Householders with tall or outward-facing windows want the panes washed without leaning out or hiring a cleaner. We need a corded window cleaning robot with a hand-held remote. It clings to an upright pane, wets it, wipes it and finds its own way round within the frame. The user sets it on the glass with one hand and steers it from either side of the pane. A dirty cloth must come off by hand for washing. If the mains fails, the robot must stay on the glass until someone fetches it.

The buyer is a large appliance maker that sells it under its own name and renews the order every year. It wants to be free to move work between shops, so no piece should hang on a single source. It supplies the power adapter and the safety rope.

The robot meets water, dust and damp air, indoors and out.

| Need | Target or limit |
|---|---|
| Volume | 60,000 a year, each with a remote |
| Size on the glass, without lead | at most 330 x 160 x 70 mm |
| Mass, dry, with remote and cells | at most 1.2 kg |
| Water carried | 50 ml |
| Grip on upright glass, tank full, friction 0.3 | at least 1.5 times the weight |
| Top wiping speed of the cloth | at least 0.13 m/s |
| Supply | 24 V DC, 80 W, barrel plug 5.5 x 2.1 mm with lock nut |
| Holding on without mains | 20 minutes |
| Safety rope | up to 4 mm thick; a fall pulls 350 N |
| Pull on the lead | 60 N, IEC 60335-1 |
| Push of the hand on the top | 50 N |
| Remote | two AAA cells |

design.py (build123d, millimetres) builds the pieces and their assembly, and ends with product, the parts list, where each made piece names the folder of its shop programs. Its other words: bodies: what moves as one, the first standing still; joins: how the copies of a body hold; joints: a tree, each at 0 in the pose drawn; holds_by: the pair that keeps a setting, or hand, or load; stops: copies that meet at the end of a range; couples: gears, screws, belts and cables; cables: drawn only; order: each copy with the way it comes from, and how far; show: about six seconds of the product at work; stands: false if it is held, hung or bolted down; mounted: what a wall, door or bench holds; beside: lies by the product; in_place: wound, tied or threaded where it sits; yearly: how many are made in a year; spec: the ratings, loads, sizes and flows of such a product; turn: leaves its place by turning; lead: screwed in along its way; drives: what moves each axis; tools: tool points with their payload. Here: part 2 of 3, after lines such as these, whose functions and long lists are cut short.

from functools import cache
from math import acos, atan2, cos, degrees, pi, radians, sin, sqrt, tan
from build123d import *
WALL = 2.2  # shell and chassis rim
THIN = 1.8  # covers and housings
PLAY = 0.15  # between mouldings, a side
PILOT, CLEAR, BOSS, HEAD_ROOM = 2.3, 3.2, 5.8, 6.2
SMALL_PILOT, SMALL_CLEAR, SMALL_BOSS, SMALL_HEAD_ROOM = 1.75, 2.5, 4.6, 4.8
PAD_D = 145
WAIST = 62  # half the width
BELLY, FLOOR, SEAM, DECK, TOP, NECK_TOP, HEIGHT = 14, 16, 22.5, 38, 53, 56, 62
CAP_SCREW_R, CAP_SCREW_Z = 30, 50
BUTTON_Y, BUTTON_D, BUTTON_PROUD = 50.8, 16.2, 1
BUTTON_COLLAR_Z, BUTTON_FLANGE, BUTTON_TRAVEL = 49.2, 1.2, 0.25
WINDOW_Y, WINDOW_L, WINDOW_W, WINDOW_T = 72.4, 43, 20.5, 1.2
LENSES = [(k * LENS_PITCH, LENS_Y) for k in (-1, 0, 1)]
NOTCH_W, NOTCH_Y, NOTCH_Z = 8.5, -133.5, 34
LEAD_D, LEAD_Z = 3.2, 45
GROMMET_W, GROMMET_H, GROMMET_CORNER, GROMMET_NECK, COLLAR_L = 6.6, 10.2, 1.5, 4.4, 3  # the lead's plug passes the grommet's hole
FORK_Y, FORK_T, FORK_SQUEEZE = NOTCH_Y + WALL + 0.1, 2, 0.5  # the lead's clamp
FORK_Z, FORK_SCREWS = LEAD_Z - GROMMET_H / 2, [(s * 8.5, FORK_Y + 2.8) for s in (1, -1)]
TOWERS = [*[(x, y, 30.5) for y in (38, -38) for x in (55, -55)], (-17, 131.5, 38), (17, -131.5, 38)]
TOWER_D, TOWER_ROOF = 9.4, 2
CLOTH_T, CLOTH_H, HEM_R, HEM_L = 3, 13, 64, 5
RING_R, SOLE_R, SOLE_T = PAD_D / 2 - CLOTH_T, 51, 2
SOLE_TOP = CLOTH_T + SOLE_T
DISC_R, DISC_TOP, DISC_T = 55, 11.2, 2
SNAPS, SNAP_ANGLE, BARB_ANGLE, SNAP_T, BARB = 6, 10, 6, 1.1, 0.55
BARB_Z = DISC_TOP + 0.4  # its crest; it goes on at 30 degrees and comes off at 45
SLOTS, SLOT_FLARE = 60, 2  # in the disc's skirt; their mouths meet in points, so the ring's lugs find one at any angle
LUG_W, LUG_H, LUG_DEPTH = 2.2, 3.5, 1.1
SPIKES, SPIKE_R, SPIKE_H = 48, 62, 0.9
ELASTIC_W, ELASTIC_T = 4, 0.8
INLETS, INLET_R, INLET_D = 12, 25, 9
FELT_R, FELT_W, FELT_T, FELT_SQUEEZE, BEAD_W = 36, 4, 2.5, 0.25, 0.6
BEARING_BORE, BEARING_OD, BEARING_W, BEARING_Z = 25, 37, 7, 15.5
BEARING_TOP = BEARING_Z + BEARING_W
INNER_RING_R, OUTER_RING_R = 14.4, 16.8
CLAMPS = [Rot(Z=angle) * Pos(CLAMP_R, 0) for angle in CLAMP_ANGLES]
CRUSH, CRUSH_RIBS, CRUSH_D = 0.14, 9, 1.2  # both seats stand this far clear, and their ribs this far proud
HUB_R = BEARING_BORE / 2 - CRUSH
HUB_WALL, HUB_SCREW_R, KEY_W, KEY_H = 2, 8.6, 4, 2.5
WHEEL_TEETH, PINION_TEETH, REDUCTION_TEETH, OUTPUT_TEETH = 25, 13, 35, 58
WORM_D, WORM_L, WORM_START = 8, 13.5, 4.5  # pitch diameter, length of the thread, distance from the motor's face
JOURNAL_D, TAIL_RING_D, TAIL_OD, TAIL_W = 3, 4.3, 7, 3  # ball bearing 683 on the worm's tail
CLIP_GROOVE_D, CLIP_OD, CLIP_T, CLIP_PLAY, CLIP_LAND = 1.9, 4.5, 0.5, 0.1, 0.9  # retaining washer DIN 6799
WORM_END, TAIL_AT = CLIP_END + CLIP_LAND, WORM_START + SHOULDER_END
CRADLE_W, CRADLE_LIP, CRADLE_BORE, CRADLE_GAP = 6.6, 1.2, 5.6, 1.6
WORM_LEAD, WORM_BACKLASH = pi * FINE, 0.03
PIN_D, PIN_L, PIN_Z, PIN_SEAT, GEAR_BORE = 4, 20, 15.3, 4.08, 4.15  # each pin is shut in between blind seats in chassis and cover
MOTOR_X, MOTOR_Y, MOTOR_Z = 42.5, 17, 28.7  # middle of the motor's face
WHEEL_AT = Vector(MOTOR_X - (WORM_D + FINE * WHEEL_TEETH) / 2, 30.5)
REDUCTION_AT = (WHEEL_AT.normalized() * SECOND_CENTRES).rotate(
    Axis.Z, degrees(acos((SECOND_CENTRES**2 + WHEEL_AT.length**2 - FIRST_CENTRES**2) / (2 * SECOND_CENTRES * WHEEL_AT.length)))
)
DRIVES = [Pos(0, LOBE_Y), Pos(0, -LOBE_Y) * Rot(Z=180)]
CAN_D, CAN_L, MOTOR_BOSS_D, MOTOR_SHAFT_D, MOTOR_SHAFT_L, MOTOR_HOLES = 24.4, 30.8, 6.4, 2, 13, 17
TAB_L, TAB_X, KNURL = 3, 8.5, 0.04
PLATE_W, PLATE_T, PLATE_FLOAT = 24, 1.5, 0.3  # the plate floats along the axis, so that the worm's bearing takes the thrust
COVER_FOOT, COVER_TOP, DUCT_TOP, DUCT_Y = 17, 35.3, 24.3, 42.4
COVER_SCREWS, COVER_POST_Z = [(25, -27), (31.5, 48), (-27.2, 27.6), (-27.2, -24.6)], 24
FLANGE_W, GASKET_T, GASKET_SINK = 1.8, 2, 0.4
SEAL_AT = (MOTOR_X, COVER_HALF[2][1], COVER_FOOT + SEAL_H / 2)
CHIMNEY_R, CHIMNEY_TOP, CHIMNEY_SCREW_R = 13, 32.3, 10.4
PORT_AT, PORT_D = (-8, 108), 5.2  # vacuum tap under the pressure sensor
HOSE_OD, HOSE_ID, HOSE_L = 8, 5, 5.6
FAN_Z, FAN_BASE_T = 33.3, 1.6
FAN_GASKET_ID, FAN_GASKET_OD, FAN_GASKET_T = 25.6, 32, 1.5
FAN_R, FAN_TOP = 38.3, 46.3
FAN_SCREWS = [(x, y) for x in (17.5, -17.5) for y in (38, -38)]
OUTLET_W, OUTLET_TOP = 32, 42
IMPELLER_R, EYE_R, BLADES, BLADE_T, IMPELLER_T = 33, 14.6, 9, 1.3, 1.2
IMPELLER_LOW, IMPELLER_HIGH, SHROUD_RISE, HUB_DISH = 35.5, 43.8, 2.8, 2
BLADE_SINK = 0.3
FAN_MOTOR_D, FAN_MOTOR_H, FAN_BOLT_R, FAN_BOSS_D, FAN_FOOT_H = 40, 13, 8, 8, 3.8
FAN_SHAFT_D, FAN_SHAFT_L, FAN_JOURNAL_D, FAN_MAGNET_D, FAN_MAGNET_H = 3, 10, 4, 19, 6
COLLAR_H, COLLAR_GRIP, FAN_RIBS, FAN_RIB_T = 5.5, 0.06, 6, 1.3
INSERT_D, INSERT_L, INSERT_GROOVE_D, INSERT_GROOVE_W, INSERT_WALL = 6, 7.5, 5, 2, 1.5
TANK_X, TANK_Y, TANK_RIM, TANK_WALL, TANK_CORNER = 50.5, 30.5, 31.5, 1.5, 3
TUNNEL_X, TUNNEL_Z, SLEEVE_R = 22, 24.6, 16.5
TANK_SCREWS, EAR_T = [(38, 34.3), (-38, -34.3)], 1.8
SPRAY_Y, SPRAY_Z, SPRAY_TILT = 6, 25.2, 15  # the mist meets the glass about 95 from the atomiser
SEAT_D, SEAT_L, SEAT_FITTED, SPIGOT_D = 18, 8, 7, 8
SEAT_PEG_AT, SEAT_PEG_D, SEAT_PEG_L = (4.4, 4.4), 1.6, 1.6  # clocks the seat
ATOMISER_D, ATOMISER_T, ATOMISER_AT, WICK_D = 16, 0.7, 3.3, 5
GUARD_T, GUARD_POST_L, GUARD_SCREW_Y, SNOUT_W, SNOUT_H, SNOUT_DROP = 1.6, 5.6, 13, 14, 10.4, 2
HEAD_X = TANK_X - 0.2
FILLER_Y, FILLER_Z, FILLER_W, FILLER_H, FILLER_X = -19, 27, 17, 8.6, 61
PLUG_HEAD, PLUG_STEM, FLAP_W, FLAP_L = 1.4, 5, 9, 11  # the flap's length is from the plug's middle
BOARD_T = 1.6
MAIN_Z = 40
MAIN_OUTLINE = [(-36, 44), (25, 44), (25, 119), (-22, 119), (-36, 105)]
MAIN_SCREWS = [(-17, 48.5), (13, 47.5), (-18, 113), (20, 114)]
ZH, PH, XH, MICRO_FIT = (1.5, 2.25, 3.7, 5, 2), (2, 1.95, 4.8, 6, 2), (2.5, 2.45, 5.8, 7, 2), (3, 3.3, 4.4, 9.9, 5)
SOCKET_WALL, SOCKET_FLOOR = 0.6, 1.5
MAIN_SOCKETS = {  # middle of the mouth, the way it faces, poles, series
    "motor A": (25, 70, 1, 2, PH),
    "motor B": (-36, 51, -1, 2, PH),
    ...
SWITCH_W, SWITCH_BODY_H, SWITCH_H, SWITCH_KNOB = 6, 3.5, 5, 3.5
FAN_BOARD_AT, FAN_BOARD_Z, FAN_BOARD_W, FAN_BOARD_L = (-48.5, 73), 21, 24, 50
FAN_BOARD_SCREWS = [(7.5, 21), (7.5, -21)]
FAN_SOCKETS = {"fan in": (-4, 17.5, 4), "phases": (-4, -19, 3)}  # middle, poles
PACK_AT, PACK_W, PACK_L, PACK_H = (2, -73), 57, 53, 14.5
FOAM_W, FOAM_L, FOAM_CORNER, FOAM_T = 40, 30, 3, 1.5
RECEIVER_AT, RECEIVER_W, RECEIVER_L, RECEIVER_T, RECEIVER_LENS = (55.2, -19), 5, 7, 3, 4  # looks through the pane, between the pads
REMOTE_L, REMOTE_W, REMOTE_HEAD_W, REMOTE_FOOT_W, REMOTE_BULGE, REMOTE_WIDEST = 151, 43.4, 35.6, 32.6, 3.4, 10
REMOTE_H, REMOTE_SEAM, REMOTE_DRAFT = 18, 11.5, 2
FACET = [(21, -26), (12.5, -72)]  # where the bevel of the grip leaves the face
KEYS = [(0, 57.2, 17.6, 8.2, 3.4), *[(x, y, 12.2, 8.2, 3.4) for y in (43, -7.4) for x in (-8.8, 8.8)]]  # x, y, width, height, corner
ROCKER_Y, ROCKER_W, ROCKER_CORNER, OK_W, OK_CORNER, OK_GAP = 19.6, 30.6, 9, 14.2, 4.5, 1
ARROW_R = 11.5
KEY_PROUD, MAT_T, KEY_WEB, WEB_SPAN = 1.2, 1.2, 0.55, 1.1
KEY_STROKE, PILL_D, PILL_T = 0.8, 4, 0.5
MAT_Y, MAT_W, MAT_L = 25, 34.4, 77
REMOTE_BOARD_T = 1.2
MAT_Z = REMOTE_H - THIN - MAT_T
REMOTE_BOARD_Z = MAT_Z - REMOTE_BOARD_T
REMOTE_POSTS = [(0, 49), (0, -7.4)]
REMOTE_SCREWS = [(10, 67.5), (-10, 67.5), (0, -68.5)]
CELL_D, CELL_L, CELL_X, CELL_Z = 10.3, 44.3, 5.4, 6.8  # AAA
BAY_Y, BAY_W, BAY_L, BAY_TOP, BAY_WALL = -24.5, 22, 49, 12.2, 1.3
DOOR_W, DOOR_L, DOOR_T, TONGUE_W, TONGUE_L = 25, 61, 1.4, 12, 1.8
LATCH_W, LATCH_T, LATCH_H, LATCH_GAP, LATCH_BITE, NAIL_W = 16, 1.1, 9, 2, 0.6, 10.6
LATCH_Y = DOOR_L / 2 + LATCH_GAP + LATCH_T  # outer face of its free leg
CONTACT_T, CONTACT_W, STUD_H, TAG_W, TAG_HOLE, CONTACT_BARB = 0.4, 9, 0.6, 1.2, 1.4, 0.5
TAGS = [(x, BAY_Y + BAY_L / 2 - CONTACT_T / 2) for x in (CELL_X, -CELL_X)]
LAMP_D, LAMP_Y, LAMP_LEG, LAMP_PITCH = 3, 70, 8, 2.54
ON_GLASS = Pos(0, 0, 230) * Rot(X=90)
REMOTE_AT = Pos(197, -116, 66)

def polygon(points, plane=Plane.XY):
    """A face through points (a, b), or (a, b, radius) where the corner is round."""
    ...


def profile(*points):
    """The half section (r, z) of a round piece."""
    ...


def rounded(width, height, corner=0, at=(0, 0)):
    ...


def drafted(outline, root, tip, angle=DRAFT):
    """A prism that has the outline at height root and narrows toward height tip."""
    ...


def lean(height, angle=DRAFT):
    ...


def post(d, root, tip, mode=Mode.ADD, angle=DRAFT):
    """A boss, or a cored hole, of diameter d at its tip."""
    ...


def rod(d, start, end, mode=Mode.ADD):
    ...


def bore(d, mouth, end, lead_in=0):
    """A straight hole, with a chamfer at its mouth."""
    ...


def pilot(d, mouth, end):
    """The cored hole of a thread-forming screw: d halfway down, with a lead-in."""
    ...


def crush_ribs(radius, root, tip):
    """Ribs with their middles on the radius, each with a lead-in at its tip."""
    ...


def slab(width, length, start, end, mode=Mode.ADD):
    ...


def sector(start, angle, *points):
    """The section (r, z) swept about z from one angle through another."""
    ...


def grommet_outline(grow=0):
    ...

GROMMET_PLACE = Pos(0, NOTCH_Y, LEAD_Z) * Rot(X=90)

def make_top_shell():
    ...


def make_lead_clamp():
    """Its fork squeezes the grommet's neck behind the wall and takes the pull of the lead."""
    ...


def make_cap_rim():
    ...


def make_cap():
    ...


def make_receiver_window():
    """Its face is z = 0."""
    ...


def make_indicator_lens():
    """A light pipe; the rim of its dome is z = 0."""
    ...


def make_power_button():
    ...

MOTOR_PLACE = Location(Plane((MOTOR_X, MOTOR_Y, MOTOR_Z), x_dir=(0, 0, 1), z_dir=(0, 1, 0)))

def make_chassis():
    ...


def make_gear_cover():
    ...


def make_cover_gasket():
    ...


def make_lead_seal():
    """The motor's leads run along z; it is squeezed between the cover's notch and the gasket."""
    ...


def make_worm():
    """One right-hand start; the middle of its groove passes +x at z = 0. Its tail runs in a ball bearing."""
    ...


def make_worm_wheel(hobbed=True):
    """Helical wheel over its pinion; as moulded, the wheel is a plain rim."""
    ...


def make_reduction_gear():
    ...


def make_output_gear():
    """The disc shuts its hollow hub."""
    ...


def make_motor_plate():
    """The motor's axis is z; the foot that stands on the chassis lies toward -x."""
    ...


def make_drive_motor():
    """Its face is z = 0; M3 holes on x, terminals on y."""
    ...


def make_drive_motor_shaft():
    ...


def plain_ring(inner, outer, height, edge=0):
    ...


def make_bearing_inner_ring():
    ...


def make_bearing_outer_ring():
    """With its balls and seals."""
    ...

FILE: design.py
@cache
def make_worm_bearing_inner_ring():
    return plain_ring(JOURNAL_D, TAIL_RING_D, TAIL_W)


@cache
def make_worm_bearing_outer_ring():
    """With its balls and shields."""
    shield, ring, outer, top = TAIL_RING_D / 2 + 0.04, CRADLE_BORE / 2, TAIL_OD / 2, TAIL_W
    with BuildPart() as bearing:
        revolve(profile((shield, 0.3), (ring, 0.3), (ring, 0), (outer, 0, 0.1), (outer, top, 0.1), (ring, top), (ring, top - 0.3), (shield, top - 0.3)), Axis.Z)
    return bearing.part


@cache
def make_worm_clip():
    with BuildPart() as clip:
        add(plain_ring(CLIP_GROOVE_D, CLIP_OD, CLIP_T))
        with Locations((CLIP_OD / 2, 0)):
            slab(CLIP_OD, 0.85 * CLIP_GROOVE_D, 0, CLIP_T, Mode.SUBTRACT)
    return clip.part


@cache
def make_gear_pin():
    return plain_ring(0, PIN_D, PIN_L, 0.3)


# Pads; only the cloth shows


def across_skirt(points):
    """A shape (round the skirt, above the sole) sunk into the disc's skirt, deepest at its foot."""
    with BuildPart() as prism:
        extrude(polygon([(a, SOLE_TOP + b) for a, b in points], Plane.YZ.offset(DISC_R - LUG_DEPTH)), LUG_DEPTH + 0.5, dir=(1, 0, 0))
        split(bisect_by=Plane((DISC_R - LUG_DEPTH, 0, SOLE_TOP), z_dir=(1, 0, -lean(1))))
    return prism.part


def skirt_slots():
    """Blind, so that the skirt seals all round."""
    mouth, half, top = pi * (DISC_R - LUG_DEPTH) / SLOTS - 0.05, LUG_W / 2 + PLAY, LUG_H + PLAY
    slot = across_skirt([(mouth, 0), (half, SLOT_FLARE), (half, top), (0, top + half), (-half, top), (-half, SLOT_FLARE), (-mouth, 0)])
    return [Rot(Z=k * 360 / SLOTS) * slot for k in range(SLOTS)]


@cache
def make_drive_disc():
    under, hub, bead, land = DISC_TOP - DISC_T, HUB_R, FELT_R + FELT_W / 2, BELLY - FELT_T + FELT_SQUEEZE
    with BuildPart() as disc:
        revolve(profile(
            (0, under), (DISC_R - WALL - 0.1, under), (DISC_R - WALL, SOLE_TOP), (DISC_R - 0.3, SOLE_TOP), (DISC_R, SOLE_TOP + 0.8), (DISC_R - 0.08, DISC_TOP),
            (bead + BEAD_W, DISC_TOP), (bead + BEAD_W / 2, land), (bead - BEAD_W / 2, land), (bead - BEAD_W, DISC_TOP),
            (INNER_RING_R + 0.1, DISC_TOP), (INNER_RING_R, BEARING_Z), (hub + 0.3, BEARING_Z), (hub + 0.1, BEARING_Z - 0.3), (hub + 0.03, DISC_TOP), (0, DISC_TOP),
        ), Axis.Z)
        # ribs hold the cloth away from the air inlets
        for r in (INNER_RING_R - 0.6, 34):
            add(sector(0, 360, (r - 0.7, under), (r + 0.7, under), (r + 0.6, SOLE_TOP + 1.5), (r - 0.6, SOLE_TOP + 1.5)))
        with PolarLocations((INNER_RING_R + DISC_R) / 2 - 1.3, INLETS, 180 / INLETS):
            add(drafted(rounded(DISC_R - INNER_RING_R - 1, 1.4), under, SOLE_TOP + 0.5))
        with PolarLocations(INLET_R, INLETS):
            bore(INLET_D, under, DISC_TOP)
        with PolarLocations(HUB_SCREW_R, 3):
            bore(CLEAR, under, DISC_TOP)
        with PolarLocations(hub - 0.5, 3, 60):
            slab(2.2, KEY_W, DISC_TOP, DISC_TOP + KEY_H)
        add(skirt_slots(), mode=Mode.SUBTRACT)
    return disc.part


def snap_windows():
    """The steel that forms the undersides of the cloth ring's barbs."""
    inner, outer = DISC_R - 1.2, DISC_R + PLAY
    blade = sector(-BARB_ANGLE / 2, BARB_ANGLE, (inner - 0.2, CLOTH_T), (outer + 0.08, CLOTH_T), (outer, BARB_Z - BARB), (outer - BARB, BARB_Z), (inner, BARB_Z))
    return [Rot(Z=k * 360 / SNAPS) * blade for k in range(SNAPS)]


@cache
def make_cloth_ring():
    collar, rim = DISC_R + PLAY, CLOTH_H - CLOTH_T
    with BuildPart() as ring:
        revolve(profile((SOLE_R, CLOTH_T), (RING_R, CLOTH_T, 3), (RING_R - 0.1, rim, 1.2), (RING_R - 2.1, rim), (RING_R - 2.2, SOLE_TOP, 1), (SOLE_R, SOLE_TOP)), Axis.Z)
        with PolarLocations(0, SNAPS):
            add(sector(SNAP_ANGLE / 2, 360 / SNAPS - SNAP_ANGLE, (collar, SOLE_TOP), (collar + 1.8, SOLE_TOP), (collar + 1.7, DISC_TOP), (collar + 0.4, DISC_TOP), (collar + 0.07, DISC_TOP - 0.8)))
            add(sector(-SNAP_ANGLE / 2, SNAP_ANGLE, (collar, SOLE_TOP), (collar + SNAP_T, SOLE_TOP), (collar + SNAP_T - 0.08, CLOTH_H), (collar + 0.08, CLOTH_H)))
            add(sector(-BARB_ANGLE / 2, BARB_ANGLE, (collar, BARB_Z - BARB), (collar + 0.2, BARB_Z - BARB), (collar + 0.2, CLOTH_H), (collar - BARB, BARB_Z)))
        for side in (1, -1):  # slits free the snap arms
            with PolarLocations(collar, SNAPS, side * SNAP_ANGLE / 2):
                add(drafted(rounded(6, 2), CLOTH_H + 1, SOLE_TOP, 2), mode=Mode.SUBTRACT)
        half = LUG_W / 2
        with PolarLocations(PLAY, SNAPS, 180 / SNAPS):  # pointed lugs, which the disc drives
            add(across_skirt([(half, 0), (half, LUG_H), (0, LUG_H + half), (-half, LUG_H), (-half, 0)]))
        with PolarLocations(SPIKE_R, SPIKES):  # spikes, which drive the cloth
            post(0.5, CLOTH_T, CLOTH_T - SPIKE_H, angle=25)
        add(snap_windows(), mode=Mode.SUBTRACT)
    return ring.part


@cache
def make_cloth():
    """A microfibre bonnet; the elastic pulls its hem in behind the ring's rim."""
    r, rim = PAD_D / 2, CLOTH_H - CLOTH_T
    with BuildPart() as cloth:
        revolve(profile(
            (0, 0), (r, 0, 3 + CLOTH_T), (r, CLOTH_H, 1.5 + CLOTH_T), (HEM_R - HEM_L, CLOTH_H),
            (HEM_R, rim, 10), (RING_R, rim, 1.5), (RING_R, CLOTH_T, 3), (0, CLOTH_T),
        ), Axis.Z)
    return cloth.part


@cache
def make_cloth_elastic():
    """Sewn, stretched, under the edge of the hem."""
    edge, along = Vector(HEM_R - HEM_L, CLOTH_H), Vector(HEM_L, -CLOTH_T).normalized()
    inner, below = edge + along * 0.2, Vector(along.Y, -along.X) * ELASTIC_T
    outer = edge + along * ELASTIC_W
    return sector(0, 360, *[(p.X, p.Y) for p in (inner, inner + below, outer + below, outer)])


@cache
def make_felt_seal():
    return plain_ring(2 * FELT_R, 2 * (FELT_R + FELT_W), FELT_T)


# Fan


def fan_outline():
    with BuildSketch() as outline:
        Circle(FAN_R)
        for x, y in FAN_SCREWS:
            add(Pos(x, y) * Rot(Z=degrees(atan2(y, x))) * rounded(11, 7, 3.4, (-2, 0)))
    return outline.sketch


@cache
def make_fan_base():
    top = FAN_Z + FAN_BASE_T
    with BuildPart() as base:
        extrude(Pos(Z=FAN_Z) * fan_outline(), FAN_BASE_T)
        rod(2 * (EYE_R - 0.6), top, top + 1.5)  # this lip reaches into the shroud's eye
        bore(2 * CHIMNEY_R - 0.4, FAN_Z, top + 1.5)
        with PolarLocations(CHIMNEY_SCREW_R, 3, 90):
            add(Pos(Z=FAN_Z) * extrude(rounded(SMALL_BOSS + 2.4, SMALL_BOSS, 2.2, (1.2, 0)), FAN_BASE_T, mode=Mode.PRIVATE))
            bore(SMALL_CLEAR, FAN_Z, top)
        with Locations(*FAN_SCREWS):
            bore(CLEAR, FAN_Z, top)
        inner = FAN_R - THIN - PLAY
        for start in (35, 215):  # pilot for the housing
            add(sector(start, 110, (inner - 1.2, top), (inner, top), (inner, top + 1), (inner - 0.3, top + 1.4), (inner - 1.2, top + 1.4)))
    return base.part


@cache
def make_fan_housing():
    foot, r = FAN_Z + FAN_BASE_T, FAN_R - 0.2
    with BuildPart() as housing:
        extrude(Pos(Z=foot) * fan_outline(), THIN)
        revolve(profile((0, foot), (r, foot), (r - 0.2, FAN_TOP, 4), (0, FAN_TOP)), Axis.Z)
        # a collar grips the motor's can, and ribs run out to the wall: they lift the first resonance over the fan's 400 Hz
        inner, high = FAN_MOTOR_D / 2 + 0.3, FAN_TOP + COLLAR_H
        add(sector(0, 360, (inner, FAN_TOP), (inner + THIN, FAN_TOP), (inner + THIN - 0.1, high), (inner + 0.1, high)))
        crush_ribs((FAN_MOTOR_D + CRUSH_D) / 2 - COLLAR_GRIP, FAN_TOP, high - 0.3)
        with BuildPart(mode=Mode.PRIVATE) as ribs:
            with PolarLocations((inner + r) / 2, FAN_RIBS):
                add(drafted(rounded(r - inner - 1, FAN_RIB_T), OUTLET_TOP + 0.5, high, 0.6))
            revolve(profile((0, foot), (r - 0.7, foot), (r - 0.9, FAN_TOP + 1), (r - 6, high), (0, high)), Axis.Z, mode=Mode.INTERSECT)
        add(ribs.part)
        revolve(profile((0, foot), (FAN_R - THIN, foot), (r - THIN - 0.2, FAN_TOP - THIN, 2.2), (0, FAN_TOP - THIN)), Axis.Z, mode=Mode.SUBTRACT)
        add(drafted(rounded(3 * FAN_R, OUTLET_W), foot, OUTLET_TOP, 3), mode=Mode.SUBTRACT)
        bore(FAN_BOSS_D + 0.1, FAN_TOP, foot, 0.3)
        with PolarLocations(FAN_BOLT_R, 3):
            bore(2.7, FAN_TOP, foot)
        with Locations(*FAN_SCREWS):
            bore(CLEAR, foot, foot + THIN)
    return housing.part


def shroud_face(r):
    """Height of the shroud's upper face at radius r."""
    return IMPELLER_LOW + IMPELLER_T + 0.2 + SHROUD_RISE * (r - EYE_R) / (IMPELLER_R - EYE_R)


@cache
def make_impeller():
    """Back plate and backward-curved blades, moulded on the brass hub. It is balanced on its motor to G6.3, by shaving the plate's rim."""
    top, under, low, boss = IMPELLER_HIGH, IMPELLER_HIGH - IMPELLER_T, IMPELLER_HIGH - INSERT_L, INSERT_D / 2 + INSERT_WALL
    with BuildSketch() as blade:
        SlotArc(ThreePointArc((EYE_R + 1.6, 0), (21.5, -11), (19.5, -25), mode=Mode.PRIVATE), BLADE_T)
    with BuildPart() as impeller:
        with PolarLocations(0, BLADES):
            add(drafted(blade.sketch, under + 0.2, IMPELLER_LOW, 0.6))
        revolve(profile((0, 0), (IMPELLER_R, 0), (IMPELLER_R, shroud_face(IMPELLER_R) - BLADE_SINK), (0, shroud_face(0) - BLADE_SINK)), Axis.Z, mode=Mode.SUBTRACT)
        revolve(profile(
            (0, low + 0.5), (boss - 0.2, low + 0.5), (boss, under - HUB_DISH), (12, under - HUB_DISH), (15, under), (IMPELLER_R, under),
            (IMPELLER_R, top), (14.6, top), (11.6, top - HUB_DISH), (boss, top - HUB_DISH), (boss - 0.1, top), (0, top),
        ), Axis.Z)
        add(Pos(Z=low) * make_impeller_hub(), mode=Mode.SUBTRACT)
        bore(FAN_SHAFT_D + 1, top, low)
    return impeller.part


@cache
def make_impeller_hub():
    """Pressed on the fan motor's shaft, up to its shoulder; knurl and groove key it in the impeller."""
    with BuildPart() as hub:
        rod(INSERT_D, 0, INSERT_L)
        chamfer(hub.edges().filter_by(GeomType.CIRCLE), 0.3)
        with Locations((0, 0, (INSERT_L - INSERT_GROOVE_W) / 2)):
            add(plain_ring(INSERT_GROOVE_D, INSERT_D + 1, INSERT_GROOVE_W), mode=Mode.SUBTRACT)
        for mouth in (0, INSERT_L):
            bore(FAN_SHAFT_D, mouth, INSERT_L / 2, 0.2)
    return hub.part


@cache
def make_impeller_shroud():
    """Its ribs run close over the fan base and cut the backflow; the blades are welded into its grooves."""
    under = lambda r: shroud_face(r) - IMPELLER_T - 0.2
    with BuildPart() as shroud:
        revolve(profile((EYE_R, under(EYE_R)), (IMPELLER_R, under(IMPELLER_R)), (IMPELLER_R, shroud_face(IMPELLER_R)), (EYE_R, shroud_face(EYE_R))), Axis.Z)
        for r in (22, 26, 30):
            add(sector(0, 360, (r - 0.5, IMPELLER_LOW), (r + 0.5, IMPELLER_LOW), (r + 0.6, under(r) + 0.5), (r - 0.6, under(r) + 0.5)))
        add(make_impeller(), mode=Mode.SUBTRACT)
    return shroud.part


@cache
def make_fan_motor_stator():
    """The closed can with its six wound teeth and two ball bearings; the mounting face is z = 0."""
    with BuildPart() as stator:
        rod(FAN_MOTOR_D, 0, FAN_MOTOR_H)
        fillet(stator.edges().group_by(Axis.Z)[-1], 1)
        rod(FAN_BOSS_D, -THIN, 0)
        bore(FAN_MAGNET_D + 0.8, FAN_FOOT_H + 0.5, FAN_FOOT_H + FAN_MAGNET_H + 1.1)
        bore(FAN_JOURNAL_D + 0.04, -THIN, FAN_MOTOR_H)
        with PolarLocations(FAN_BOLT_R, 3):
            bore(2.5, 0, FAN_FOOT_H)
    return stator.part


@cache
def make_fan_motor_rotor():
    """A four-pole magnet on the stepped shaft."""
    shoulder = IMPELLER_HIGH - FAN_TOP
    with BuildPart() as rotor:
        rod(FAN_SHAFT_D, -FAN_SHAFT_L, shoulder)
        chamfer(rotor.edges().group_by(Axis.Z)[0], 0.2)
        rod(FAN_SHAFT_D + KNURL, 1.5 - FAN_SHAFT_L, shoulder - 1)  # the crests of a straight knurl
        rod(FAN_JOURNAL_D, shoulder, FAN_MOTOR_H - 0.5)
        rod(FAN_MAGNET_D, FAN_FOOT_H + 0.8, FAN_FOOT_H + 0.8 + FAN_MAGNET_H)
    return rotor.part


@cache
def make_fan_gasket():
    return plain_ring(FAN_GASKET_ID, FAN_GASKET_OD, FAN_GASKET_T)


# Spray; only its two outlets show

HEADS = [Location(Plane((s * HEAD_X, SPRAY_Y, SPRAY_Z), x_dir=(0, s, 0), z_dir=(s, 0, 0))) for s in (1, -1)]
TILTED = Pos(Z=ATOMISER_AT) * Rot(X=SPRAY_TILT)  # the atomiser's back, in a head's frame
FILLER = Location(Plane((-FILLER_X, FILLER_Y, FILLER_Z), x_dir=(0, 1, 0), z_dir=(-1, 0, 0)))


def tank_outline(inset=0):
    return rounded(2 * (TANK_X - inset), 2 * (TANK_Y - inset), max(TANK_CORNER - inset, 0.5))


@cache
def tank_form(inset=0):
    """Two wells, bridged over the air duct and round its chimney."""
    with BuildPart() as form:
        add(drafted(tank_outline(inset), TANK_RIM, FLOOR + inset))
        add(drafted(rounded(2 * (TUNNEL_X + inset), 4 * TANK_Y), FLOOR - 1, TUNNEL_Z + inset), mode=Mode.SUBTRACT)
        post(2 * (SLEEVE_R + inset), FLOOR, TANK_RIM, Mode.SUBTRACT)
    return form.part


def filler_bore():
    return FILLER * drafted(rounded(FILLER_W - 2 * TANK_WALL, FILLER_H - 2 * TANK_WALL, 2), 0, TANK_X - TANK_WALL - 1 - FILLER_X, 0.6)


@cache
def make_tank():
    with BuildPart() as tank:
        add(tank_form())
        for x, y in TANK_SCREWS:
            extrude(Pos(Z=TANK_RIM) * rounded(7, 10, 3.4, (x, y - 1.5 * y / abs(y))), -EAR_T)
        with Locations(*HEADS), GridLocations(2 * GUARD_SCREW_Y, 0, 2, 1):
            post(SMALL_BOSS, -0.5, GUARD_POST_L)
            pilot(SMALL_PILOT, GUARD_POST_L, 0)
        with Locations(*HEADS), Locations(SEAT_PEG_AT):
            post(SEAT_PEG_D, -0.5, SEAT_PEG_L)
        add(FILLER * drafted(rounded(FILLER_W, FILLER_H, 1.5), TANK_X - 0.8 - FILLER_X, 0, 0.6))
        add([tank_form(TANK_WALL), filler_bore()], mode=Mode.SUBTRACT)
        with Locations(*HEADS):
            bore(SPIGOT_D, 1, -TANK_WALL - 1)
        with Locations(*TANK_SCREWS):
            bore(CLEAR, TANK_RIM, TANK_RIM - EAR_T)
    return tank.part


@cache
def make_tank_lid():
    """Welded on; its tongues locate it in the rim and round the sleeve."""
    with BuildPart() as lid:
        extrude(Pos(Z=TANK_RIM) * tank_outline(), TANK_WALL)
        with BuildSketch(Plane.XY.offset(TANK_RIM)):
            add(tank_outline(TANK_WALL + 0.1))
            add(tank_outline(TANK_WALL + 1.1), mode=Mode.SUBTRACT)
            Circle(SLEEVE_R + TANK_WALL + 1.1)
            Circle(SLEEVE_R + TANK_WALL + 0.1, mode=Mode.SUBTRACT)
        extrude(amount=-1)
        bore(2 * SLEEVE_R, TANK_RIM, TANK_RIM + TANK_WALL)
    return lid.part


@cache
def make_fill_plug():
    """Its head lies on z = 0; the stem is larger than the filler's bore."""
    width, height = FILLER_W - 2 * TANK_WALL + 0.4, FILLER_H - 2 * TANK_WALL + 0.4
    with BuildPart() as plug:
        extrude(rounded(FILLER_W - 1.4, FILLER_H - 1.4, 2), PLUG_HEAD)
        add(drafted(rounded(width, height, 2.2), 0, -PLUG_STEM, 2))
        add(drafted(rounded(width - 3, height - 3, 1), -PLUG_STEM, 0, 2), mode=Mode.SUBTRACT)
        with Locations((0, FLAP_L / 2)):  # a finger lifts the flap out of the scoop and pulls
            add(extrude(rounded(FLAP_W, FLAP_L, 3), PLUG_HEAD, mode=Mode.PRIVATE))
        with Locations((0, FLAP_L - 1.2)):
            add(drafted(rounded(FLAP_W - 4, 1.4, 0.5), 0, -0.8, 5))
        bore(0.5, 0, PLUG_HEAD)  # lets air in as the tank empties; too fine for water to drip through
    return plug.part


def seat_mouth():
    """The opening in front of the atomiser, with a notch for its leads on either side."""
    with BuildPart() as mouth:
        rod(ATOMISER_D - 3.4, 0, SEAT_L)
        with PolarLocations(ATOMISER_D / 2, 2, 45, 180):
            slab(4, 2.2, 0, SEAT_L)
        split(bisect_by=Plane(TILTED).offset(ATOMISER_T / 2))
    return mouth.part


@cache
def make_head_seat():
    """Its back is z = 0 and the glass lies toward -y; a slanted groove holds the atomiser's rim."""
    r, disc, wick = SEAT_D / 2, ATOMISER_D / 2, WICK_D / 2 - 0.1
    with BuildPart() as seat:
        revolve(profile((wick, -2), (SPIGOT_D / 2 - 0.3, -2), (SPIGOT_D / 2 + 0.1, -1.4), (SPIGOT_D / 2 + 0.1, 0), (r, 0), (r, SEAT_L), (wick, SEAT_L)), Axis.Z)
        with Locations(TILTED):
            add(sector(0, 360, (0, -0.5), (disc - 2, -0.5), (disc - 1.5, 0), (disc, 0), (disc, ATOMISER_T), (0, ATOMISER_T)), mode=Mode.SUBTRACT)
        add(seat_mouth(), mode=Mode.SUBTRACT)
        with Locations(SEAT_PEG_AT):
            bore(SEAT_PEG_D + 0.1, 0, SEAT_PEG_L + 0.3)
    return seat.part


@cache
def make_head_guard():
    """Its back is z = 0; the snout ends flush with the shell."""
    end, ear = WAIST - 0.2 - HEAD_X - SEAT_FITTED, GUARD_POST_L - SEAT_FITTED
    with BuildPart() as guard:
        extrude(rounded(SEAT_D, SEAT_D, 3), GUARD_T)
        for s in (1, -1):
            near, far = s * (SEAT_D / 2 + 0.2), s * (GUARD_SCREW_Y + 2.6)
            riser = near + s * 1.4
            extrude(polygon([(near - s, 0), (near, 0), (near, ear), (far, ear), (far, ear + GUARD_T), (riser, ear + GUARD_T), (riser, GUARD_T), (near - s, GUARD_T)], Plane.XZ), 3, both=True)
        add(drafted(rounded(SNOUT_W, SNOUT_H, 1, (0, -SNOUT_DROP)), GUARD_T, end))
        add(drafted(rounded(SNOUT_W - 3, SNOUT_H - 3, 2.5, (0, 0.5 - SNOUT_DROP)), 0, end - GUARD_T, 2), mode=Mode.SUBTRACT)
        with Locations((0, 0.5 - SNOUT_DROP)):
            post(6.5, end, end - GUARD_T, Mode.SUBTRACT, 30)
        with GridLocations(2 * GUARD_SCREW_Y, 0, 2, 1):
            bore(SMALL_CLEAR, ear, ear + GUARD_T)
    return guard.part


@cache
def make_atomiser():
    """Piezo ring on a steel foil with its mesh in the middle."""
    with BuildPart() as disc:
        rod(ATOMISER_D, 0, ATOMISER_T)
        bore(ATOMISER_D / 2, ATOMISER_T, 0.2)
    return disc.part


@cache
def make_wick():
    """From the atomiser's back to the tank's low end; its round tip presses on the mesh."""
    tip = ATOMISER_AT + 0.2
    with BuildPart() as wick:
        with BuildLine():
            FilletPolyline((0, 0, tip), (0, 0, -13), (3 - TANK_Y - SPRAY_Y, 0, -13), radius=8)
        with BuildSketch(Plane.XY.offset(tip)):
            Circle(WICK_D / 2)
        sweep()
        fillet(wick.edges().group_by(Axis.Z)[-1], WICK_D / 2 - 0.5)
    return wick.part


# Electrics but for the lead


def bare_board(outline, holes, thickness=BOARD_T):
    with BuildPart() as board:
        extrude(polygon(outline), thickness)
        with Locations(*holes):
            bore(SMALL_CLEAR, 0, thickness)
    return board.part


def corners(width, length, y=0):
    return [(-width / 2, y - length / 2), (width / 2, y - length / 2), (width / 2, y + length / 2), (-width / 2, y + length / 2)]


@cache
def make_main_board():
    x, y = MAIN_SOCKETS["supply"][:2]
    with BuildPart() as board:
        add(bare_board(MAIN_OUTLINE, MAIN_SCREWS))
        with Locations((x + 4.6, y)):  # peg of the Micro-Fit socket
            bore(3, 0, BOARD_T)
    return board.part


@cache
def make_fan_board():
    return bare_board(corners(FAN_BOARD_W, FAN_BOARD_L), FAN_BOARD_SCREWS)


@cache
def socket(poles, series):
    """Its mouth is z = 0, its poles lie on x."""
    pitch, ear, height, depth, _ = series
    width = (poles - 1) * pitch + 2 * ear
    with BuildPart() as housing:
        slab(width, height, -depth, 0)
        slab(width - 2 * SOCKET_WALL, height - 2 * SOCKET_WALL, SOCKET_FLOOR - depth, 0, Mode.SUBTRACT)
        with GridLocations(pitch, 0, poles, 1):
            slab(0.6, 0.6, -depth, -2.2)
        with Locations((0, height / 2)):  # window for the plug's barb, which keys it
            slab(2.4, 2 * SOCKET_WALL, -3.2, -1.5, Mode.SUBTRACT)
    return housing.part


@cache
def plug(poles, series):
    """A crimp housing, in the frame of its socket."""
    pitch, ear, height, depth, grip = series
    width, roof = (poles - 1) * pitch + 2 * ear, height / 2 - SOCKET_WALL - 0.03
    with BuildPart() as housing:
        slab(width - 2 * SOCKET_WALL - 0.06, 2 * roof, SOCKET_FLOOR - depth, grip)
        slab(width, 2 * roof, grip - 0.8, grip)
        extrude(polygon([(roof, -3), (roof + 0.4, -1.8), (roof + 0.4, -1.52), (roof, -1.52)], Plane.YZ), 1.1, both=True)
        with GridLocations(pitch, 0, poles, 1):
            bore(pitch - 0.4, grip, -depth)
    return housing.part


def make_load_socket():
    return socket(2, PH)


def make_load_plug():
    return plug(2, PH)


def make_battery_socket():
    return socket(3, PH)


def make_battery_plug():
    return plug(3, PH)


def make_receiver_socket():
    return socket(3, ZH)


def make_receiver_plug():
    return plug(3, ZH)


def make_supply_socket():
    return socket(2, MICRO_FIT)


def make_supply_plug():
    return plug(2, MICRO_FIT)


def make_fan_socket():
    return socket(4, XH)


def make_fan_plug():
    return plug(4, XH)


def make_phase_socket():
    return socket(3, XH)


def make_phase_plug():
    return plug(3, XH)


@cache
def make_switch_body():
    with BuildPart() as body:
        slab(SWITCH_W, SWITCH_W, 0, SWITCH_BODY_H)
        with GridLocations(7.5, 4.5, 2, 2):
            slab(1.5, 0.7, 0, 0.3)
        bore(SWITCH_KNOB + 0.2, SWITCH_BODY_H, SWITCH_BODY_H - 0.8 - BUTTON_TRAVEL)
    return body.part


@cache
def make_switch_plunger():
    with BuildPart() as plunger:
        rod(SWITCH_KNOB, SWITCH_BODY_H - 0.8, SWITCH_H)
    return plunger.part


@cache
def make_pressure_hose():
    return plain_ring(HOSE_ID, HOSE_OD, HOSE_L)


@cache
def make_battery_pack():
    """Four 14500 cells side by side in a sleeve, with their protection board."""
    with BuildPart() as pack:
        with BuildSketch(Plane.XZ):
            with Locations((0, PACK_H / 2)):
                RectangleRounded(PACK_W, PACK_H, PACK_H / 2 - 1)
        extrude(amount=PACK_L / 2, both=True)
    return pack.part


@cache
def make_battery_pad():
    with BuildPart() as pad:
        extrude(rounded(FOAM_W, FOAM_L, FOAM_CORNER), FOAM_T)
    return pad.part


@cache
def make_belly_receiver():
    """Its face is z = 0, and its lens looks toward -z."""
    with BuildPart() as receiver:
        slab(RECEIVER_W, RECEIVER_L, 0, RECEIVER_T)
        rod(RECEIVER_LENS, 0.2 + BELLY - FLOOR, 0)
        fillet(receiver.edges().group_by(Axis.Z)[0], 1.7)
    return receiver.part


@cache
def make_lead_grommet():
    """Moulded on the lead; the wall's outer face is z = 0 and the tail points to +z. The clamp grips its neck."""
    r, wall, fork = LEAD_D / 2, NOTCH_Y - FORK_Y, NOTCH_Y - FORK_Y - FORK_T
    with BuildPart() as grommet:
        revolve(profile((0, 4), (r + 0.3, 4), (r + 0.6, 1), (GROMMET_NECK / 2, fork), (0, fork)), Axis.Z)
        extrude(Pos(Z=0.2) * grommet_outline(0.6), 0.8)
        extrude(Pos(Z=wall) * grommet_outline(), 0.2 - wall)
        extrude(Pos(Z=fork) * grommet_outline(-0.1), -COLLAR_L)
        chamfer(grommet.edges().group_by(Axis.Z)[0], 0.6)
        bore(LEAD_D, 4, fork - COLLAR_L)
    return grommet.part


@cache
def make_lead_socket():
    """In-line socket for a 5.5 x 2.1 barrel plug, threaded for its lock nut; the lead enters at z = 0."""
    with BuildPart() as socket:
        revolve(profile((0, 0), (2.5, 0), (3.5, 10), (5.5, 12), (5.5, 30), (4.5, 30), (4.5, 36), (2.8, 36), (2.8, 27), (1, 27), (1, 35), (0, 35)), Axis.Z)
    return socket.part


@cache
def screw(d, length, head_d, head_h, point, collar=0):
    """A cross-recessed pan head; the face under the head is z = 0."""
    r, head = d / 2, head_d / 2
    washer = [(collar / 2, 0), (collar / 2, 0.6), (head, 0.6)] if collar else [(head, 0)]
    with BuildPart() as body:
        revolve(profile((0, -length), (r - 0.8 * min(point, r), -length), (r, point - length), (r, 0), *washer, (head, head_h, 0.4 * head_h), (0, head_h)), Axis.Z)
        with PolarLocations(0, 2, 0, 180):
            slab(0.5 * head_d, 0.22 * d, 0.4 * head_h, head_h, Mode.SUBTRACT)
    return body.part


def make_screw():
    return screw(2.9, 9.5, 5.5, 2.4, 2.3)


def make_small_screw():
    return screw(2.2, 6.5, 4.2, 1.8, 1.8)


def make_bearing_screw():
    return screw(2.9, 6.5, 5.5, 2.4, 1.5, collar=8)

def make_motor_screw():
    return screw(3, 5, 5.6, 2.4, 0.4)


def make_fan_motor_screw():
    return screw(2.5, 5, 5, 2.1, 0.3)


# Remote


def remote_outline(inset=0):
    end, side, head, foot = (size / 2 - inset for size in (REMOTE_L, REMOTE_W, REMOTE_HEAD_W, REMOTE_FOOT_W))
    shoulder = end - REMOTE_BULGE * (1 - inset / 10)
    with BuildSketch() as outline:
        with BuildLine():
            ThreePointArc((head, shoulder), (0, end), (-head, shoulder))
            ThreePointArc((-head, shoulder), (-side, REMOTE_WIDEST), (-foot, -shoulder))
            ThreePointArc((-foot, -shoulder), (0, -end), (foot, -shoulder))
            ThreePointArc((foot, -shoulder), (side, REMOTE_WIDEST), (head, shoulder))
        make_face()
        fillet(outline.vertices(), 5 - inset)
    return outline.sketch


def remote_half(inset, face):
    """From the seam to the front or the back face."""
    with BuildPart() as half:
        loft([Pos(Z=REMOTE_SEAM) * remote_outline(inset), Pos(Z=face) * remote_outline(inset + lean(face - REMOTE_SEAM, REMOTE_DRAFT))], ruled=True)
    return half.part


@cache
def remote_front_form(inset=0):
    (x0, y0), (x1, y1) = FACET
    with BuildPart() as form:
        add(remote_half(inset, REMOTE_H - inset))
        if not inset:
            fillet(form.edges().group_by(Axis.Z)[-1], 1)
        for s in (1, -1):
            outward = Vector(s * (y0 - y1), x1 - x0).normalized() + Vector(0, 0, 1)
            split(bisect_by=Plane((s * x0, y0, REMOTE_H), z_dir=outward).offset(-inset), keep=Keep.BOTTOM)
    return form.part


@cache
def remote_back_form(inset=0):
    with BuildPart() as form:
        add(remote_half(inset, inset))
        fillet(form.edges().group_by(Axis.Z)[0], 3 - inset)
    return form.part


def key_outlines(grow=0):
    keys = [*KEYS, (0, ROCKER_Y, ROCKER_W, ROCKER_W, ROCKER_CORNER)]
    return [rounded(w + 2 * grow, h + 2 * grow, corner + grow, (x, y)) for x, y, w, h, corner in keys]


KEY_CONTACTS = [*[key[:2] for key in KEYS], *[(x, ROCKER_Y + y) for x, y in ((0, 0), (ARROW_R, 0), (-ARROW_R, 0), (0, ARROW_R), (0, -ARROW_R))]]
LAMP_PLACE = Pos(0, LAMP_Y, REMOTE_SEAM) * Rot(X=-90)


@cache
def make_remote_front():
    with BuildPart() as front:
        add(remote_front_form())
        add(remote_front_form(THIN), mode=Mode.SUBTRACT)
        with Locations(*REMOTE_SCREWS):
            post(SMALL_BOSS, REMOTE_H - 1, REMOTE_SEAM - 1.5)
            pilot(SMALL_PILOT, REMOTE_SEAM - 1.5, REMOTE_H - THIN)
        for outline in key_outlines(0.2):
            extrude(Pos(Z=REMOTE_H) * outline, -THIN, mode=Mode.SUBTRACT)
        for outline in key_outlines(0.2 + WEB_SPAN):  # room for the keys' webs
            add(drafted(outline, REMOTE_H - THIN, REMOTE_H - THIN + WEB_SPAN, 45), mode=Mode.SUBTRACT)
        with Locations(LAMP_PLACE):
            bore(LAMP_D + 0.4, 2, 7)
    return front.part


@cache
def make_remote_back():
    seat, end = REMOTE_SEAM - 1.5, DOOR_L / 2
    with BuildPart() as back:
        add(remote_back_form())
        add(remote_back_form(THIN), mode=Mode.SUBTRACT)
        for x, y in REMOTE_SCREWS:
            with Locations((x, y)):
                post(SMALL_HEAD_ROOM + 2.6, 1, seat)
                post(SMALL_HEAD_ROOM, 0, seat - 1.5, Mode.SUBTRACT)
                bore(SMALL_CLEAR, seat, 0)
        with Locations(*REMOTE_POSTS):
            post(3.6, 1, REMOTE_BOARD_Z)
            rod(SMALL_CLEAR - 0.2, REMOTE_BOARD_Z, MAT_Z + 0.8)
        with Locations((0, ROCKER_Y)), GridLocations(2 * ARROW_R + 6, 0, 2, 1):  # ribs under the board
            add(drafted(rounded(1.4, 30), 1, REMOTE_BOARD_Z, 0.6))
        with Locations((0, BAY_Y)):
            add(drafted(rounded(DOOR_W + 3.2, DOOR_L + 3.2, 3), 1, DOOR_T + 1.4))
            add(drafted(rounded(BAY_W + 2 * BAY_WALL + 0.4, BAY_L + 2 * BAY_WALL + 0.4, 1), 1, BAY_TOP + BAY_WALL, 0.6))
            extrude(Pos(0, BAY_Y) * rounded(DOOR_W + 2 * PLAY, DOOR_L + 2 * PLAY, 2), DOOR_T, mode=Mode.SUBTRACT)
            add(drafted(rounded(BAY_W + 0.3, BAY_L + 0.3), 0, BAY_TOP, 0.6), mode=Mode.SUBTRACT)
            with Locations((0, CONTACT_T + 0.55 - BAY_L / 2)), GridLocations(BAY_W - 0.6, 0, 2, 1):  # the bridge contact slides in behind these
                slab(1.8, 1, BAY_TOP, DOOR_T + 0.2)
            with Locations((0, -end - PLAY)):  # the door's tongue hooks behind the wall
                slab(TONGUE_W + 1, 2 * TONGUE_L, THIN, DOOR_T + 1.4, Mode.SUBTRACT)
                with Locations((0, 2.1)):
                    slab(TONGUE_W + 1, 4.2, 0, DOOR_T + 1.4, Mode.SUBTRACT)
            with Locations((0, (end - 1.6 + LATCH_Y + PLAY) / 2)):  # its latch passes here
                slab(LATCH_W + 4 * PLAY, LATCH_Y + PLAY - end + 1.6, 0, DOOR_T + 1.4, Mode.SUBTRACT)
            extrude(Pos(0, BAY_Y) * rounded(NAIL_W, 9, 2, (0, LATCH_Y)), DOOR_T + 1.4, mode=Mode.SUBTRACT)  # nail notch
            with Locations((0, BAY_L / 2 - 0.5)), GridLocations(2 * CELL_X, 0, 2, 1):  # for the contacts' tags
                slab(2, 1, BAY_TOP, BAY_TOP + BAY_WALL, Mode.SUBTRACT)
        with Locations(LAMP_PLACE):
            bore(LAMP_D + 0.4, 2, 7)
    return back.part


@cache
def make_battery_door():
    """A rigid tongue at its foot; at its head a U-shaped latch with square barbs, which a nail presses back by its lip."""
    end, hook, bend = DOOR_L / 2, THIN + 0.1, 0.6
    tongue = [(2 - end, DOOR_T), (-end, DOOR_T), (-end, hook), (-end - TONGUE_L, hook), (-end - TONGUE_L, hook + 0.8), (0.6 - end - TONGUE_L, hook + 1.2), (1.2 - end, hook + 1.2)]
    near, far, free = end + 0.1, end + 0.1 + 2 * bend, end + LATCH_GAP
    with BuildPart() as door:
        extrude(rounded(DOOR_W, DOOR_L, 2), DOOR_T)
        extrude(polygon(tongue, Plane.YZ), TONGUE_W / 2, both=True)
        with BuildSketch(Plane.YZ):
            with BuildLine():
                Polyline((near - LATCH_T, LATCH_H), (end - LATCH_T, DOOR_T), (end, DOOR_T), (near, LATCH_H))
                ThreePointArc((near, LATCH_H), (near + bend, LATCH_H + bend), (far, LATCH_H))
                Polyline((far, LATCH_H), (free, hook), (free + 0.05, 0), (LATCH_Y, 0), (LATCH_Y, hook), (far + LATCH_T, LATCH_H))
                ThreePointArc((far + LATCH_T, LATCH_H), (near + bend, LATCH_H + bend + LATCH_T), (near - LATCH_T, LATCH_H))
            make_face()
        extrude(amount=LATCH_W / 2, both=True)
        tip = LATCH_Y + PLAY + LATCH_BITE
        barb = polygon([(LATCH_Y - 0.5, hook), (tip, hook), (tip, hook + 0.4), (LATCH_Y - 0.5, hook + 2.8)], Plane.YZ)
        for s in (1, -1):
            extrude(Pos(X=s * LATCH_W / 2) * barb, (LATCH_W - NAIL_W) / 2 - 0.2, dir=(-s, 0, 0))
        with Locations((0, LATCH_Y)):
            slab(NAIL_W - 0.6, 2, 0, 1)
    return door.part


def bevelled(outline, low, high, bevel):
    with BuildPart() as prism:
        extrude(Pos(Z=low) * outline, high - low)
        chamfer(prism.edges().group_by(Axis.Z)[-1], bevel)
    return prism.part


@cache
def make_remote_keypad():
    """Its underside is z = 0; each key stands on a conical web that collapses, with a carbon pill under it."""
    top, neck, room = MAT_T + THIN + KEY_PROUD, MAT_T + WEB_SPAN, WEB_SPAN - 0.3
    under, web = neck - 0.3, KEY_WEB * sqrt(2)
    skirt = neck - web - OK_GAP
    ok = lambda grow: rounded(OK_W + 2 * grow, OK_W + 2 * grow, OK_CORNER + grow, (0, ROCKER_Y))
    with BuildPart() as keypad:
        extrude(rounded(MAT_W, MAT_L, 6, (0, MAT_Y)), MAT_T)
        for key, foot, hollow in zip(key_outlines(), key_outlines(WEB_SPAN), key_outlines(room)):
            add([bevelled(foot, 0, neck, WEB_SPAN), drafted(key, neck, top)])
            add(bevelled(hollow, 0, under, under - neck + web + room), mode=Mode.SUBTRACT)
        # the middle key has a web of its own inside the ring, and the ring rocks on four pips
        extrude(Pos(Z=top) * ok(OK_GAP), neck - OK_GAP - top, mode=Mode.SUBTRACT)
        extrude(Pos(Z=skirt) * (ok(OK_GAP + 1.2) - ok(OK_GAP)), neck - skirt)
        add(bevelled(ok(OK_GAP), skirt, neck, OK_GAP))
        extrude(Pos(Z=neck) * ok(0), top - neck)
        add(bevelled(ok(OK_GAP), 0, under, under - skirt), mode=Mode.SUBTRACT)
        with Locations((0, ROCKER_Y)), PolarLocations((OK_W / 2 - OK_CORNER) * sqrt(2) + OK_CORNER + OK_GAP + 0.6, 4, 45):
            rod(1.1, 0, skirt)
        fillet(keypad.edges().group_by(Axis.Z)[-1], 0.4)
        with Locations(*KEY_CONTACTS):
            rod(PILL_D + 1.3, KEY_STROKE + 0.2, neck)
            bore(PILL_D + 0.1, KEY_STROKE, KEY_STROKE + PILL_T)
        with Locations(*REMOTE_POSTS, *TAGS):
            bore(SMALL_CLEAR, 0, MAT_T)
    return keypad.part


@cache
def make_carbon_pill():
    return plain_ring(0, PILL_D, PILL_T)


REMOTE_BOARD_OUTLINE = corners(MAT_W - 1, MAT_L + 1, MAT_Y)


@cache
def make_remote_board():
    with BuildPart() as board:
        add(bare_board(REMOTE_BOARD_OUTLINE, REMOTE_POSTS, REMOTE_BOARD_T))
        with Locations(*TAGS):
            bore(TAG_HOLE, 0, REMOTE_BOARD_T)
    return board.part


def contact(springs, studs, width, tag=False):
    """A cell contact: a plate on z = 0, y up the bay's wall, with coil springs or studs toward +z."""
    free = BAY_L - CELL_L - 2 * CONTACT_T - STUD_H
    with BuildPart() as plate:
        extrude(rounded(width, 2 * (BAY_TOP - CELL_Z), 1), CONTACT_T)
        for x in springs:
            with Locations((x, 0)):
                post(4, CONTACT_T, CONTACT_T + free, angle=20)
        for x in studs:
            with Locations((x, 0)):
                post(3, CONTACT_T, CONTACT_T + STUD_H, angle=45)
        if tag:
            extrude(rounded(TAG_W, MAT_Z - CELL_Z, at=(0, (MAT_Z - CELL_Z) / 2)), CONTACT_T)
    return plate.part


@cache
def make_plus_contact():
    return contact([], [0], CONTACT_W, tag=True)


@cache
def make_minus_contact():
    return contact([0], [], CONTACT_W, tag=True)


@cache
def make_bridge_contact():
    """The barbs on its edges bite into the bay's walls."""
    edge = BAY_W / 2 - CONTACT_BARB + 0.15
    with BuildPart() as bridge:
        add(contact([-CELL_X], [CELL_X], 2 * edge))
        for s in (1, -1):
            for y in (-3, 1):
                extrude(polygon([(s * edge, y), (s * (edge + CONTACT_BARB), y), (s * (edge + CONTACT_BARB), y + 0.5), (s * edge, y + 2)]), CONTACT_T, dir=(0, 0, 1))
    return bridge.part


@cache
def make_cell():
    with BuildPart() as cell:
        rod(CELL_D, 0, CELL_L - 1.2)
        chamfer(cell.edges().filter_by(GeomType.CIRCLE), 0.4)
        rod(3.7, CELL_L - 1.2, CELL_L)
    return cell.part


@cache
def make_infrared_lamp():
    """Its flange is on z = 0; the legs are bent to the board."""
    rise = REMOTE_BOARD_Z - REMOTE_SEAM
    with BuildPart() as lamp:
        revolve(profile((0, 0), (1.9, 0), (1.9, 1), (LAMP_D / 2, 1), (LAMP_D / 2, 5.2, 1.4), (0, 5.2)), Axis.Z)
        with GridLocations(LAMP_PITCH, 0, 2, 1):
            slab(0.5, 0.5, -LAMP_LEG, 0)
            with Locations((0, -rise / 2)):
                slab(0.5, rise, -LAMP_LEG, 0.5 - LAMP_LEG)
    return lamp.part


# Places


def meshed(driver_at, driver_turn, driver_teeth, at, teeth):
    """How far a gear is turned so that its gap meets the other's tooth."""
    line = degrees(atan2(at.Y - driver_at.Y, at.X - driver_at.X))
    return line + 180 + 180 / teeth - (driver_turn - line) * driver_teeth / teeth


REDUCTION_TURN = meshed(Vector(), 0, OUTPUT_TEETH, REDUCTION_AT, PINION_TEETH)
WHEEL_TURN = meshed(REDUCTION_AT, REDUCTION_TURN, REDUCTION_TEETH, WHEEL_AT, PINION_TEETH)
WORM_TURN = 270 - 360 * (WHEEL_AT.Y - MOTOR_Y - WORM_START) / WORM_LEAD - WHEEL_TURN * WHEEL_TEETH

AXES = [ON_GLASS * drive for drive in DRIVES]
MOTORS = [axis * MOTOR_PLACE for axis in AXES]
OUTLETS = [ON_GLASS * head for head in HEADS]
REMOTE = ON_GLASS * REMOTE_AT
FLIP = Rot(X=180)
FAN_MOTOR = ON_GLASS * Pos(Z=FAN_TOP)
SWITCH = ON_GLASS * Pos(0, BUTTON_Y, MAIN_Z + BOARD_T)
BAY_HEAD, BAY_FOOT = (REMOTE * Pos(0, BAY_Y + s * BAY_L / 2, CELL_Z) for s in (1, -1))
SOCKET_AT = (55, -HEIGHT - 12, 5.5)


# The mouths of the sockets, in the body's frame
MOUTHS = {
    **{name: Location(Plane((x, y, MAIN_Z + BOARD_T + series[2] / 2), x_dir=(0, side, 0), z_dir=(side, 0, 0))) for name, (x, y, side, _, series) in MAIN_SOCKETS.items()},
    **{name: Pos(FAN_BOARD_AT) * Pos(x, y, FAN_BOARD_Z + BOARD_T + XH[3]) for name, (x, y, _) in FAN_SOCKETS.items()},
}
LOADS = ("motor A", "motor B", "spray right", "spray left")


def ring_of(radius, start=0):
    return PolarLocations(radius, 3, start).local_locations


if __name__ == "__main__":
    assembly = Compound(children=[
        ON_GLASS * make_chassis(),  # Chassis-1
        ON_GLASS * make_top_shell(),  # Top shell-1
        ON_GLASS * make_cap_rim(),  # Cap rim-1
        ON_GLASS * make_cap(),  # Cap-1
        ON_GLASS * Pos(0, WINDOW_Y, TOP) * make_receiver_window(),  # Receiver window-1
        *[ON_GLASS * Pos(x, y, TOP) * make_indicator_lens() for x, y in LENSES],  # Indicator lens
        ON_GLASS * Pos(0, BUTTON_Y) * make_power_button(),  # Power button-1
        ON_GLASS * GROMMET_PLACE * make_lead_grommet(),  # Lead grommet-1
        ON_GLASS * make_lead_clamp(),  # Lead clamp-1
        *[ON_GLASS * Pos(x, y, FORK_Z - FORK_T) * FLIP * make_small_screw() for x, y in FORK_SCREWS],  # Lead clamp screw
        Pos(SOCKET_AT) * Rot(Y=90) * make_lead_socket(),  # Lead socket-1
        *[ON_GLASS * Pos(x, y, z - TOWER_ROOF) * FLIP * make_screw() for x, y, z in TOWERS],  # Shell screw
        *[ON_GLASS * place * Pos(Z=CAP_SCREW_Z) * FLIP * make_screw() for place in ring_of(CAP_SCREW_R, -90)],  # Cap screw
        ON_GLASS * Pos(Z=FLOOR - GASKET_SINK) * make_cover_gasket(),  # Cover gasket-1
        *[axis * Pos(SEAL_AT) * Rot(X=90) * make_lead_seal() for axis in AXES],  # Lead seal
        ON_GLASS * make_gear_cover(),  # Gear cover-1
        *[axis * Pos(x, y, COVER_POST_Z + THIN) * make_screw() for axis in AXES for x, y in COVER_SCREWS],  # Cover screw
        *[motor * make_drive_motor() for motor in MOTORS],  # Drive motor
        *[motor * make_drive_motor_shaft() for motor in MOTORS],  # Drive motor shaft
        *[motor * make_motor_plate() for motor in MOTORS],  # Motor plate
        *[motor * Pos(s * MOTOR_HOLES / 2, 0, PLATE_T) * make_motor_screw() for motor in MOTORS for s in (1, -1)],  # Motor screw
        *[motor * Pos(Z=WORM_START) * Rot(Z=WORM_TURN) * make_worm() for motor in MOTORS],  # Worm
        *[motor * Pos(Z=TAIL_AT) * make_worm_bearing_outer_ring() for motor in MOTORS],  # Worm bearing outer ring
        *[motor * Pos(Z=TAIL_AT) * make_worm_bearing_inner_ring() for motor in MOTORS],  # Worm bearing inner ring
        *[motor * Pos(Z=TAIL_AT + TAIL_W + CLIP_PLAY / 2) * make_worm_clip() for motor in MOTORS],  # Worm clip
        *[axis * Pos(at) * Pos(Z=PIN_Z) * make_gear_pin() for axis in AXES for at in (WHEEL_AT, REDUCTION_AT)],  # Gear pin
        *[axis * Pos(WHEEL_AT) * Rot(Z=WHEEL_TURN) * make_worm_wheel() for axis in AXES],  # Worm wheel
        *[axis * Pos(REDUCTION_AT) * Rot(Z=REDUCTION_TURN) * make_reduction_gear() for axis in AXES],  # Reduction gear
        *[axis * make_output_gear() for axis in AXES],  # Output gear
        *[axis * Pos(Z=BEARING_Z) * make_bearing_outer_ring() for axis in AXES],  # Bearing outer ring
        *[axis * Pos(Z=BEARING_Z) * make_bearing_inner_ring() for axis in AXES],  # Bearing inner ring
        *[axis * place * Pos(Z=BEARING_TOP) * make_bearing_screw() for axis in AXES for place in CLAMPS],  # Bearing screw
        *[axis * Pos(Z=BELLY - FELT_T) * make_felt_seal() for axis in AXES],  # Felt seal
        *[axis * make_drive_disc() for axis in AXES],  # Drive disc
        *[axis * place * Pos(Z=DISC_TOP - DISC_T) * FLIP * make_screw() for axis in AXES for place in ring_of(HUB_SCREW_R)],  # Disc screw
        *[axis * make_cloth_ring() for axis in AXES],  # Cloth ring
        *[axis * make_cloth() for axis in AXES],  # Cloth
        *[axis * make_cloth_elastic() for axis in AXES],  # Cloth elastic
        ON_GLASS * Pos(Z=CHIMNEY_TOP) * make_fan_gasket(),  # Fan gasket-1
        ON_GLASS * make_fan_base(),  # Fan base-1
        *[ON_GLASS * place * Pos(Z=FAN_Z + FAN_BASE_T) * make_small_screw() for place in ring_of(CHIMNEY_SCREW_R, 90)],  # Fan base screw
        ON_GLASS * make_fan_housing(),  # Fan housing-1
        *[ON_GLASS * Pos(x, y, FAN_Z + FAN_BASE_T + THIN) * make_screw() for x, y in FAN_SCREWS],  # Fan screw
        FAN_MOTOR * make_fan_motor_stator(),  # Fan motor stator-1
        FAN_MOTOR * make_fan_motor_rotor(),  # Fan motor rotor-1
        *[FAN_MOTOR * place * Pos(Z=-THIN) * FLIP * make_fan_motor_screw() for place in ring_of(FAN_BOLT_R)],  # Fan motor screw
        ON_GLASS * make_impeller(),  # Impeller-1
        ON_GLASS * Pos(Z=IMPELLER_HIGH - INSERT_L) * make_impeller_hub(),  # Impeller hub-1
        ON_GLASS * make_impeller_shroud(),  # Impeller shroud-1
        ON_GLASS * make_tank(),  # Tank-1
        ON_GLASS * make_tank_lid(),  # Tank lid-1
        *[ON_GLASS * Pos(x, y, TANK_RIM) * make_screw() for x, y in TANK_SCREWS],  # Tank screw
        ON_GLASS * FILLER * make_fill_plug(),  # Fill plug-1
        *[outlet * make_head_seat() for outlet in OUTLETS],  # Head seat
        *[outlet * TILTED * make_atomiser() for outlet in OUTLETS],  # Atomiser
        *[outlet * Rot(Z=turn) * make_wick() for outlet, turn in zip(OUTLETS, (0, 180))],  # Wick
        *[outlet * Pos(Z=SEAT_FITTED) * make_head_guard() for outlet in OUTLETS],  # Head guard
        *[outlet * Pos(s * GUARD_SCREW_Y, 0, GUARD_POST_L + GUARD_T) * make_small_screw() for outlet in OUTLETS for s in (1, -1)],  # Guard screw
        ON_GLASS * Pos(Z=MAIN_Z) * make_main_board(),  # Main board-1
        SWITCH * make_switch_body(),  # Switch body-1
        SWITCH * make_switch_plunger(),  # Switch plunger-1
        *[ON_GLASS * Pos(x, y, MAIN_Z + BOARD_T) * make_small_screw() for x, y in MAIN_SCREWS],  # Main board screw
        ON_GLASS * Pos(*PORT_AT, COVER_TOP) * make_pressure_hose(),  # Pressure hose-1
        ON_GLASS * Pos(*FAN_BOARD_AT, FAN_BOARD_Z) * make_fan_board(),  # Fan board-1
        *[ON_GLASS * Pos(FAN_BOARD_AT) * Pos(x, y, FAN_BOARD_Z + BOARD_T) * make_small_screw() for x, y in FAN_BOARD_SCREWS],  # Fan board screw
        *[ON_GLASS * MOUTHS[name] * make_load_socket() for name in LOADS],  # Load socket
        *[ON_GLASS * MOUTHS[name] * make_load_plug() for name in LOADS],  # Load plug
        ON_GLASS * MOUTHS["battery"] * make_battery_socket(),  # Battery socket-1
        ON_GLASS * MOUTHS["battery"] * make_battery_plug(),  # Battery plug-1
        ON_GLASS * MOUTHS["supply"] * make_supply_socket(),  # Supply socket-1
